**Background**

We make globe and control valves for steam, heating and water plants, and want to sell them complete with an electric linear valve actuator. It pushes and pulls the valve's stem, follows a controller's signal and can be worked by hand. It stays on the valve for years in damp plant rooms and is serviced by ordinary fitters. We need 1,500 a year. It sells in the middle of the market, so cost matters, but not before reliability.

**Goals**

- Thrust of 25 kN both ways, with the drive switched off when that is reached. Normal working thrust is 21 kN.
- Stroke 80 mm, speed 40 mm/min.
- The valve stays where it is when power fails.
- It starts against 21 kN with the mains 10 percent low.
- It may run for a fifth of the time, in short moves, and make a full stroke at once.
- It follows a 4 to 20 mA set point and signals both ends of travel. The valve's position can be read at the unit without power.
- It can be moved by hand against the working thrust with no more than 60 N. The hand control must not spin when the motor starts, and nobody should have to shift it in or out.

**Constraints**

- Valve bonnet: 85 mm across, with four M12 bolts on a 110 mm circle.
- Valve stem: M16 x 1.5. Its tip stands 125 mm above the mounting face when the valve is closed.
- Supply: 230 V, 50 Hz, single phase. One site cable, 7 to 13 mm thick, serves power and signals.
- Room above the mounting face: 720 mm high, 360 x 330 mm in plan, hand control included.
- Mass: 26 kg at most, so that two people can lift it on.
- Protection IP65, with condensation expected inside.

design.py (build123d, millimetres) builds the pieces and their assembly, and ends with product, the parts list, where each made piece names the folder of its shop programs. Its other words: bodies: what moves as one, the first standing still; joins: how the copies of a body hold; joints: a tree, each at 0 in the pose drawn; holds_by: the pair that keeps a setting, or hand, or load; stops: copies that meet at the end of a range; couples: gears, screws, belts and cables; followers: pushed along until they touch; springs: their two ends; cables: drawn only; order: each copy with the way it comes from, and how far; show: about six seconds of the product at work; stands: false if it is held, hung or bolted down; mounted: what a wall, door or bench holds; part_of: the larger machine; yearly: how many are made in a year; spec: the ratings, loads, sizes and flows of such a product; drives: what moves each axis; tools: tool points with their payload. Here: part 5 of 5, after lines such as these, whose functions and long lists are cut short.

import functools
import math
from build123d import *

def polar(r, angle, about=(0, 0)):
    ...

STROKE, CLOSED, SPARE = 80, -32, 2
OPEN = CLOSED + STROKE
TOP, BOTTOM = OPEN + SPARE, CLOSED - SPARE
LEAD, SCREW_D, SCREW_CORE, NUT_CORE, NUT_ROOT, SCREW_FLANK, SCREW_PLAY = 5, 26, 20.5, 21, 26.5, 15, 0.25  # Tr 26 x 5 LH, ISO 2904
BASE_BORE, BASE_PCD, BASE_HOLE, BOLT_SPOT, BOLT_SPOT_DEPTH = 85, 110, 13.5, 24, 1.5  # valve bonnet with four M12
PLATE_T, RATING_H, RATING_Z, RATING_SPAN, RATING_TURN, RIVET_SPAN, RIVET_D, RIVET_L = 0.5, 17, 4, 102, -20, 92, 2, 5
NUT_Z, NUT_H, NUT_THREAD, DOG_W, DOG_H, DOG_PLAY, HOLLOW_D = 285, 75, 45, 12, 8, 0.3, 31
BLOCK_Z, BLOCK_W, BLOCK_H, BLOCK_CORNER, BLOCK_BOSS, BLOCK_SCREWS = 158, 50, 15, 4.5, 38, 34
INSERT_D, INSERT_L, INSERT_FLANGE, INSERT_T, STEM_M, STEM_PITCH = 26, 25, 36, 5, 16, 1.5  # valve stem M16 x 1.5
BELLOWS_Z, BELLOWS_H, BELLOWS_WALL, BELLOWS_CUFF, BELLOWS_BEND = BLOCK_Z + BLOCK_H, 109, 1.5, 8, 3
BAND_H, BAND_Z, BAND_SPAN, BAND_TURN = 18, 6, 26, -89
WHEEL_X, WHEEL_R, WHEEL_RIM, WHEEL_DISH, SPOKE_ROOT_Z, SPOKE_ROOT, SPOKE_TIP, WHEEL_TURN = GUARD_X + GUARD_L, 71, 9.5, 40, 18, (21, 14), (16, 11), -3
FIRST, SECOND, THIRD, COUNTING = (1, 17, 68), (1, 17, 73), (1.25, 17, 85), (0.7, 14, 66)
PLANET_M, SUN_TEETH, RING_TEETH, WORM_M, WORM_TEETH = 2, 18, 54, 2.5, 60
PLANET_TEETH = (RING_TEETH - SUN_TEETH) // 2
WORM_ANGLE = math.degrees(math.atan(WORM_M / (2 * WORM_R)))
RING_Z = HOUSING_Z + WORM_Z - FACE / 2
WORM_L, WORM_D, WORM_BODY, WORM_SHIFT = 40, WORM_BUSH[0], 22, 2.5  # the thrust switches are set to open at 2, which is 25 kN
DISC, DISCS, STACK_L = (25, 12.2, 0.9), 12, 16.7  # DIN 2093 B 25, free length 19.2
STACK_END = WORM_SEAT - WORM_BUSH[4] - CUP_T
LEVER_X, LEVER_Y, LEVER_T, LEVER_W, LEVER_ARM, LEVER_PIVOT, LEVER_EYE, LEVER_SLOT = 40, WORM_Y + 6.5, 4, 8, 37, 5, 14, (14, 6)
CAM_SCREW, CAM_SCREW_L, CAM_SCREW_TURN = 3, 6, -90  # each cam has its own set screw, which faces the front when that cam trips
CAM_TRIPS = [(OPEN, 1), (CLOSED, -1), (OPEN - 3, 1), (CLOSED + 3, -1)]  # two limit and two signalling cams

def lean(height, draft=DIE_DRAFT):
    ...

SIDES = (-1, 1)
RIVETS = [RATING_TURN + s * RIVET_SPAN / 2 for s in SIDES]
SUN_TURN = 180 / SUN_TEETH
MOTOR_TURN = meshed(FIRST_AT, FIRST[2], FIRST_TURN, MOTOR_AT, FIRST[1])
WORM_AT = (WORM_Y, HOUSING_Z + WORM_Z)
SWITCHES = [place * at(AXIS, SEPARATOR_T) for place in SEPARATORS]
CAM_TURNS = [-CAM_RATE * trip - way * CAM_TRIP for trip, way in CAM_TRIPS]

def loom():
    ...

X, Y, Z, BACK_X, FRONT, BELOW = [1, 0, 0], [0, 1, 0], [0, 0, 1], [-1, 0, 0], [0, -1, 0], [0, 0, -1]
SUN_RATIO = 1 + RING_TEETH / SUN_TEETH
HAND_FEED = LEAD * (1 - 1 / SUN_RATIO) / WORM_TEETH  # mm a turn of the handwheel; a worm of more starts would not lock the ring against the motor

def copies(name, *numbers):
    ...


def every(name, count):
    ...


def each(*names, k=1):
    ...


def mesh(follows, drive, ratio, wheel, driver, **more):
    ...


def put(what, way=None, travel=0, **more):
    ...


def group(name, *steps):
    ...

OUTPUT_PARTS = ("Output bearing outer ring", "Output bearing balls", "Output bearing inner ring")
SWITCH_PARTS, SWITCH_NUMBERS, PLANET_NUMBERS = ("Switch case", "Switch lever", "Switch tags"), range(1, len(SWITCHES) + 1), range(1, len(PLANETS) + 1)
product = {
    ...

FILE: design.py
    "stops": [
        {"joint": "stroke", "at": BOTTOM, "between": each("Stop washer", "Drive nut")},
        {"joint": "stroke", "at": TOP, "between": each("Rod", "Collar")},
        *[{"joint": "worm shift", "at": s * WORM_SHIFT, "between": copies("Spring cup", k, k + 2)} for k, s in zip((1, 2), SIDES)],
    ],
    # The motor drives the rod; the couples are written from the rod back to the motor.
    # The planetary stage is a differential: carrier = (sun + 3 x ring) / 4. The handwheel turns the ring against the braked sun, and so moves rod and dial, clockwise to close.
    # The ring also yields 1.9 degrees with the sliding worm. Each joint is listed with its main driver only, and the ratios hold for a standing ring
    "couples": [
        mesh("carrier", "stroke", 360 / LEAD, "Drive nut", "Rod", left=True),
        mesh("ring", "handwheel", 1 / WORM_TEETH, "Ring gear", "Worm"),
        *[{"follows": f"planet {k}", "drive": "carrier", "ratio": -RING_TEETH / PLANET_TEETH, "between": [f"Planet-{k}", "Ring gear-1"]} for k in PLANET_NUMBERS],
        mesh("sun", "carrier", SUN_RATIO, "Sun shaft", "Planet"),
        mesh("second shaft", "sun", -THIRD[2] / THIRD[1], "Second shaft", "Sun wheel"),
        mesh("first shaft", "second shaft", -SECOND[2] / SECOND[1], "First shaft", "Second wheel"),
        mesh("motor", "first shaft", -FIRST[2] / FIRST[1], "Motor pinion", "First wheel"),
        mesh("idler", "carrier", -COUNTING[1] / COUNTING[2], "Idler gear", "Feedback shaft"),
        mesh("cam shaft", "idler", -COUNTING[1] / COUNTING[2], "Counting wheel", "Idler gear"),
        {"follows": "transmitter", "drive": "cam shaft", "ratio": -1, "between": copies("Counting wheel", 2, 1)},
        mesh("sensing lever", "worm shift", -math.degrees(1 / LEVER_ARM), "Sensing lever", "Worm"),  # its round end lies in a groove of the worm
    ],
    "followers": [
        *[{"joint": f"switch {k}", "between": [f"Switch lever-{k}", f"Cam-{k}" if k <= len(CAM_TRIPS) else f"Spring plunger-{k - len(CAM_TRIPS)}"], "toward": -1} for k in SWITCH_NUMBERS],
    ],
    "springs": [
        {"copy": "Bellows-1", "from": ["frame", [0, 0, BELLOWS_Z + BELLOWS_H]], "to": ["stroke", [0, 0, BELLOWS_Z]]},  # it folds, with next to no force
        *[{"copy": f"Disc spring stack-{k}", "from": ["frame", [s * STACK_END, *WORM_AT]], "to": ["worm shift", [s * (STACK_END - STACK_L), *WORM_AT]]} for k, s in zip((1, 2), SIDES)],
    ],
    # Rails. 230 V, 1.2 A from the site's fused supply: strip poles 1 and 2, to the board's plug-in fuse and varistor; earth to its own screw on the motor deck.
    # 24 V, 0.42 A from the board's converter: the two relays and the position output. 5 V, 0.1 A from its regulator: controller and potentiometer.
    # Motor, 1 A (2.4 A at start): a snubbed 2 A solid-state relay (40 A surge) starts and stops it, and a 6 A changeover relay, switched only while dead, picks the direction, so both are never fed.
    # Then come that direction's limit switch and thrust switch in series, the capacitor and the winding.
    # Brake, 205 V DC, 0.04 A: red pair, from its own rectifier and output on the board, behind the solid-state relay, so that it gets the full mains in both directions.
    # Limit and thrust switches: their make contacts report to two optocouplers, pink cores; the controller then drops motor and brake, and tells an end from a jam.
    # Stop: the site's stop button lies between poles 3 and 4, in the live core before both relays and the brake.
    # Set point, 4 to 20 mA: poles 5 and 6, white pair. Signalling switches: poles 7 to 10, grey. Position output, 0 to 10 V: poles 11 and 12, orange.
    # Position: potentiometer, three yellow cores. Three keys on the board teach the ends, the set point's span and the dead band.
    # Heater, 230 V, 0.09 A: poles 1 and 2, through its thermostat.
    # The cores end at sockets and tags; their plugs, sleeves and ties are left out
    "cables": loom(),
    "order": [
        put("Base flange-1"),
        put(every("Pillar", 2), Z, 30),
        put(every("Travel marker", 2), in_place="wound"),
        group(
            "thrust unit",
            put("Collar-1"),
            put("Thrust bearing seat-1", Z, 20),
            put("Thrust bearing balls-1", Z, 20),
            # The 51109 comes apart: its shaft washers are pressed against the nut's flange first, with the nut's other end on the anvil.
            group("drive nut", put("Drive nut-1"), put("Thrust bearing washer-1", BELOW, 50), put("Thrust bearing washer-2", Z, 30)),
            put("@drive nut", Z, 50),
            put("Rod-1", BELOW, 100, lead=-LEAD, at=[0, 0, NUT_Z]),
            put("Stop washer-1", Z, 10),
            put("Stop screw-1", Z, 30),
            put("Thrust bearing balls-2", Z, 45),
            put("Thrust bearing seat-2", Z, 45),
            put("Crosshead-1", Z, 70),
            put(every("Collar screw", 4), BELOW, 40),
        ),
        group(
            "gearbox",
            put("Housing-1"),
            put("Output seal-1", BELOW, 10),
            put("Shaft bush-1", BACK_X, 190),
            put("Neck O-ring-1", BELOW, 10),
            put("Neck-1", BELOW, 10),
            put(every("Sealing ring", 4), Z, 70),
            put(every("Housing screw", 4), Z, 90),
            group("worm", put("Worm-1"), *[put(name, way, 90) for k, way in ((1, BACK_X), (2, X)) for name in (f"Spring cup-{k}", f"Disc spring stack-{k}", f"Spring cup-{k + 2}")]),
            put("@worm", BACK_X, 240),
            group("cap", put("Worm cap-1"), put("Shaft bush-2", X, 12), put("Cap O-ring-1", X, 18)),
            put("@cap", BACK_X, 25),
            put(every("Cap screw", 3), BACK_X, 15),
            put("Worm seal-1", X, 50),
            group(
                "planetary stage",
                put("Carrier-1"),
                put(every("Planet pin", 3), Z, 12),
                put(each(*OUTPUT_PARTS, k=2), BELOW, 75),  # pressed on by its inner ring; the standing outer ring later slides into the housing's H7 seat
                put("Bearing ring-1", Z, 25),
                put("Ring gear-1", Z, 30),
                put(every("Needle cage", 3), Z, 22),
                put(every("Planet", 3), Z, 22),
                put("Top plate-1", Z, 10),
                put(every("Top plate screw", 3), Z, 15),
            ),
            put("@planetary stage", Z, 130, lead=math.pi * WORM_M * WORM_TEETH / lean(1, WORM_ANGLE), at=[0, 0, RING_Z]),
            put(each(*OUTPUT_PARTS), BELOW, 26),
            put("Carrier circlip-1", BELOW, 20),
            put("Sun washer-1", Z, 50),
            put("Sun shaft-1", Z, 45),
            group("gear deck", put("Gear deck-1"), put(["Sun bush-1", *copies("Spur bush", 1, 3)], Z, 15)),
            put("@gear deck", Z, 55),
            group("lever", put("Lever bracket-1"), put("Lever pivot-1", FRONT, 8), put("Sensing lever-1", FRONT, 10), put("Lever clip-1", X, 10)),
            put("@lever", Z, 40),
            put(every("Bracket screw", 2), Z, 12),
            put("Sun key-1", [*polar(1, SUN_TURN), 0], 8),
            put("Sun wheel-1", Z, 42),
            put("Sun circlip-1", Z, 24),
            *[step for name in ("Second", "First") for step in (group(f"{name} cluster", put(f"{name} shaft-1"), put(f"{name} wheel-1", Z, 30)), put(f"@{name} cluster", Z, 50))],
            put(every("Deck post", 4), Z, 15),
            put("Gear case-1", Z, 70),
            group("motor deck", put("Motor deck-1"), put(["Shaft bush-3", *copies("Spur bush", 2, 4)], BELOW, 10)),
            put("@motor deck", Z, 28),
            put(every("Deck washer", 4), Z, 10),
            put(every("Deck screw", 4), Z, 70),
            group("lever head", put("Lever head-1"), put("Spring plunger-1", BACK_X, 16), put("Spring plunger-2", X, 16)),
            put("@lever head", Z, 16),
            put("Head screw-1", Y, 20),
            group("motor", put(each("Motor stator", "Motor rotor")), put("Motor pinion-1", BELOW, 20), put("Pinion pin-1", [*polar(1, MOTOR_TURN + 90), 0], 20)),
            put("@motor", Z, 25),
            put(every("Motor screw", 4), Z, 100),
            put(each("Brake body", "Brake plate", "Brake disc", "Brake leads"), Z, 20),
            put(every("Brake screw", 3), Z, 35),
            put("Feedback shaft-1", Z, 90),
            put("Idler washer-1", Z, 12),
            put("Idler gear-1", Z, 12),
            put("Idler axle-1", Z, 20),
            put(every("Control post", 3), Z, 10),
            group(
                "control unit",
                put("Control plate-1"),
                put("Cam bush-1", Z, 8),
                put("Cam shaft-1", Z, 28),
                put("Cam clip-1", BACK_X, 12),
                put(each("Potentiometer body", "Potentiometer shaft"), Z, 25),
                put("Potentiometer nut-1", BELOW, 20),
                *[put(f"Counting wheel-{k}", BELOW, 15) for k in (1, 2)],
                put(every("Push-on ring", 2), BELOW, 15),
                *[step for k, turn in enumerate(CAM_TURNS) for step in (put(f"Cam-{k + 1}", Z, 40), put(f"Cam screw-{k + 1}", [*polar(1, turn + CAM_SCREW_TURN), 0], 10))],
                put("Dial post-1", Z, 10),
                put("Switch plate-1", Z, 8),
                put(every("Setting screw", 2), Z, 12),
                *[step for k in SWITCH_NUMBERS[: len(CAM_TRIPS)] for step in (put(f"Switch separator-{k}", Z, 8), put(each(*SWITCH_PARTS, k=k), X, 25))],
                put(f"Switch separator-{len(SWITCHES) + 1}", Z, 8),
                put(every("Stack screw", 2), Z, 38),
            ),
            put("@control unit", Z, 25),
            put(every("Plate screw", 3), Z, 40),
            put(every("Switch spacer", 4), Z, 15),
            put(copies("Switch separator", *SWITCH_NUMBERS[len(CAM_TRIPS):]), Z, 15),
            *[put(each(*SWITCH_PARTS, k=k), Z, 15) for k in SWITCH_NUMBERS[len(CAM_TRIPS):]],
            put(every("Switch screw", 4), Z, 20),
            put(each("Capacitor case", "Capacitor tags"), Z, 15),
            put(each("Terminal strip body", "Terminal strip tubes", "Terminal strip clamps"), Z, 15),
            put(every("Strip screw", 2), Z, 20),
            put(each("Heater body", "Heater element"), Z, 15),
            put(each("Thermostat body", "Thermostat cap", "Thermostat bracket", "Thermostat tabs"), Z, 15),
            put(every("Heater screw", 4), Z, 25),
            *[put(name, Z, 15) for name in each("Earth tag", "Earth washer", "Earth screw")],
            put("Board bracket-1", Z, 115),
            put(copies("Plate screw", 4, 5), Z, 15),
            put(every("Board post", 4), FRONT, 10),
            put("Positioner board-1", FRONT, 10),
            put(every("Board screw", 4), FRONT, 10),
            put("Indicator dial-1", Z, 10),
            put("Dial screw-1", Z, 12),
            put(each("Gland body", "Gland seal", "Gland nut"), FRONT, 12),
            put("Seal guard-1", X, 40),
            put("Guard screw-1", Y, 15),
            put("Handwheel-1", X, 28),
            put("Wheel pin-1", [0, *polar(1, WHEEL_TURN)], 30),
            put("Crank grip-1", X, 10),
            put("Grip axle-1", X, 66),
            put("Grease nipple-1", FRONT, 10),
            put("Rating plate-1", [*polar(1, RATING_TURN), 0], 20),
            *[put(f"Drive rivet-{k + 1}", [*polar(1, a), 0], 8) for k, a in enumerate(RIVETS)],
            put("Type plate-1", [*polar(1, BAND_TURN), 0], 10),
        ),
        group(
            "actuator",
            put("@gearbox"),
            put("@thrust unit", BELOW, 30),
            put(every("Thrust screw", 4), BELOW, 105),
            group("bellows", put("Bellows-1"), put("Lower clip-1", BELOW, 10), put("Upper clip-1", Z, 10)),
            put("@bellows", BELOW, 125),
            put("Coupling block-1", BELOW, 20),
            put("Rod screw-1", BELOW, 40),
            put("Stem insert-1", BELOW, 10),
            put("Guide arm-1", BELOW, 25),
            put(every("Coupling screw", 4), BELOW, 25),
            put("Guide pad-1", BACK_X, 25),
            put("Guide pad-2", X, 25),
            *[put(f"Pillar washer-{k}", path=[[0, 0, -20], [s * 40, 0, 0]]) for k, s in zip((1, 2), SIDES)],  # grease keeps them in their seats
        ),
        put("@actuator", Z, 250),
        *[put(f"Pillar washer-{k}", path=[[0, 0, 26], [s * 50, 0, 0]]) for k, s in zip((3, 4), SIDES)],
        *[put(f"Pillar nut-{k}", path=[[0, 0, 22], [s * 50, 0, 0]]) for k, s in zip((1, 2), SIDES)],
        group("cover", put("Cover-1"), put("Cord seal-1", BELOW, 10), put("Window-1", Z, 10), put("Warning plate-1", FRONT, 10)),
        put("@cover", Z, 170),
        put(every("Cover washer", 4), Z, 10),
        put(every("Cover screw", 4), Z, 25),
    ],
    "show": [
        {"move": {"stroke": CLOSED}, "seconds": 1.5, "steady": True},
        {"move": {"worm shift": -WORM_SHIFT}, "seconds": 0.5},
        {"move": {"worm shift": 0}, "seconds": 0.3},
        {"move": {"stroke": OPEN}, "seconds": 2.7, "steady": True},
        {"move": {"handwheel": -720, "stroke": OPEN - 2 * HAND_FEED}, "seconds": 1.5},
    ],
    "drives": [{"joint": "stroke", "by": each("Motor stator", "Motor rotor"), "rated": 25000, "peak": 25000, "speed": 0.67, "brake": True}],  # 90 W give 88 N m at the nut, where 25 kN ask 57 to 66; the thrust switches cut off at 25 kN
    "tools": [{"on": "Stem insert-1", "at": [0, 0, BLOCK_Z - INSERT_L], "payload_kg": 2160}],  # the valve's working thrust, 85% of cut-off, as a weight
    "stands": False,
    "mounted": ["Base flange-1"],
    "part_of": "control valve",
    "spec": {"grams": 21000, "volts": 230, "watts": 230, "ip": 65, "hot": {"Heater element-1": 70, "Heater body-1": 60}, "mates": [["Base flange-1", f"PCD {BASE_PCD}"], ["Stem insert-1", f"M{STEM_M}x{STEM_PITCH}"]], "loads": [{"joint": "stroke", "newtons": 25000}]},
}
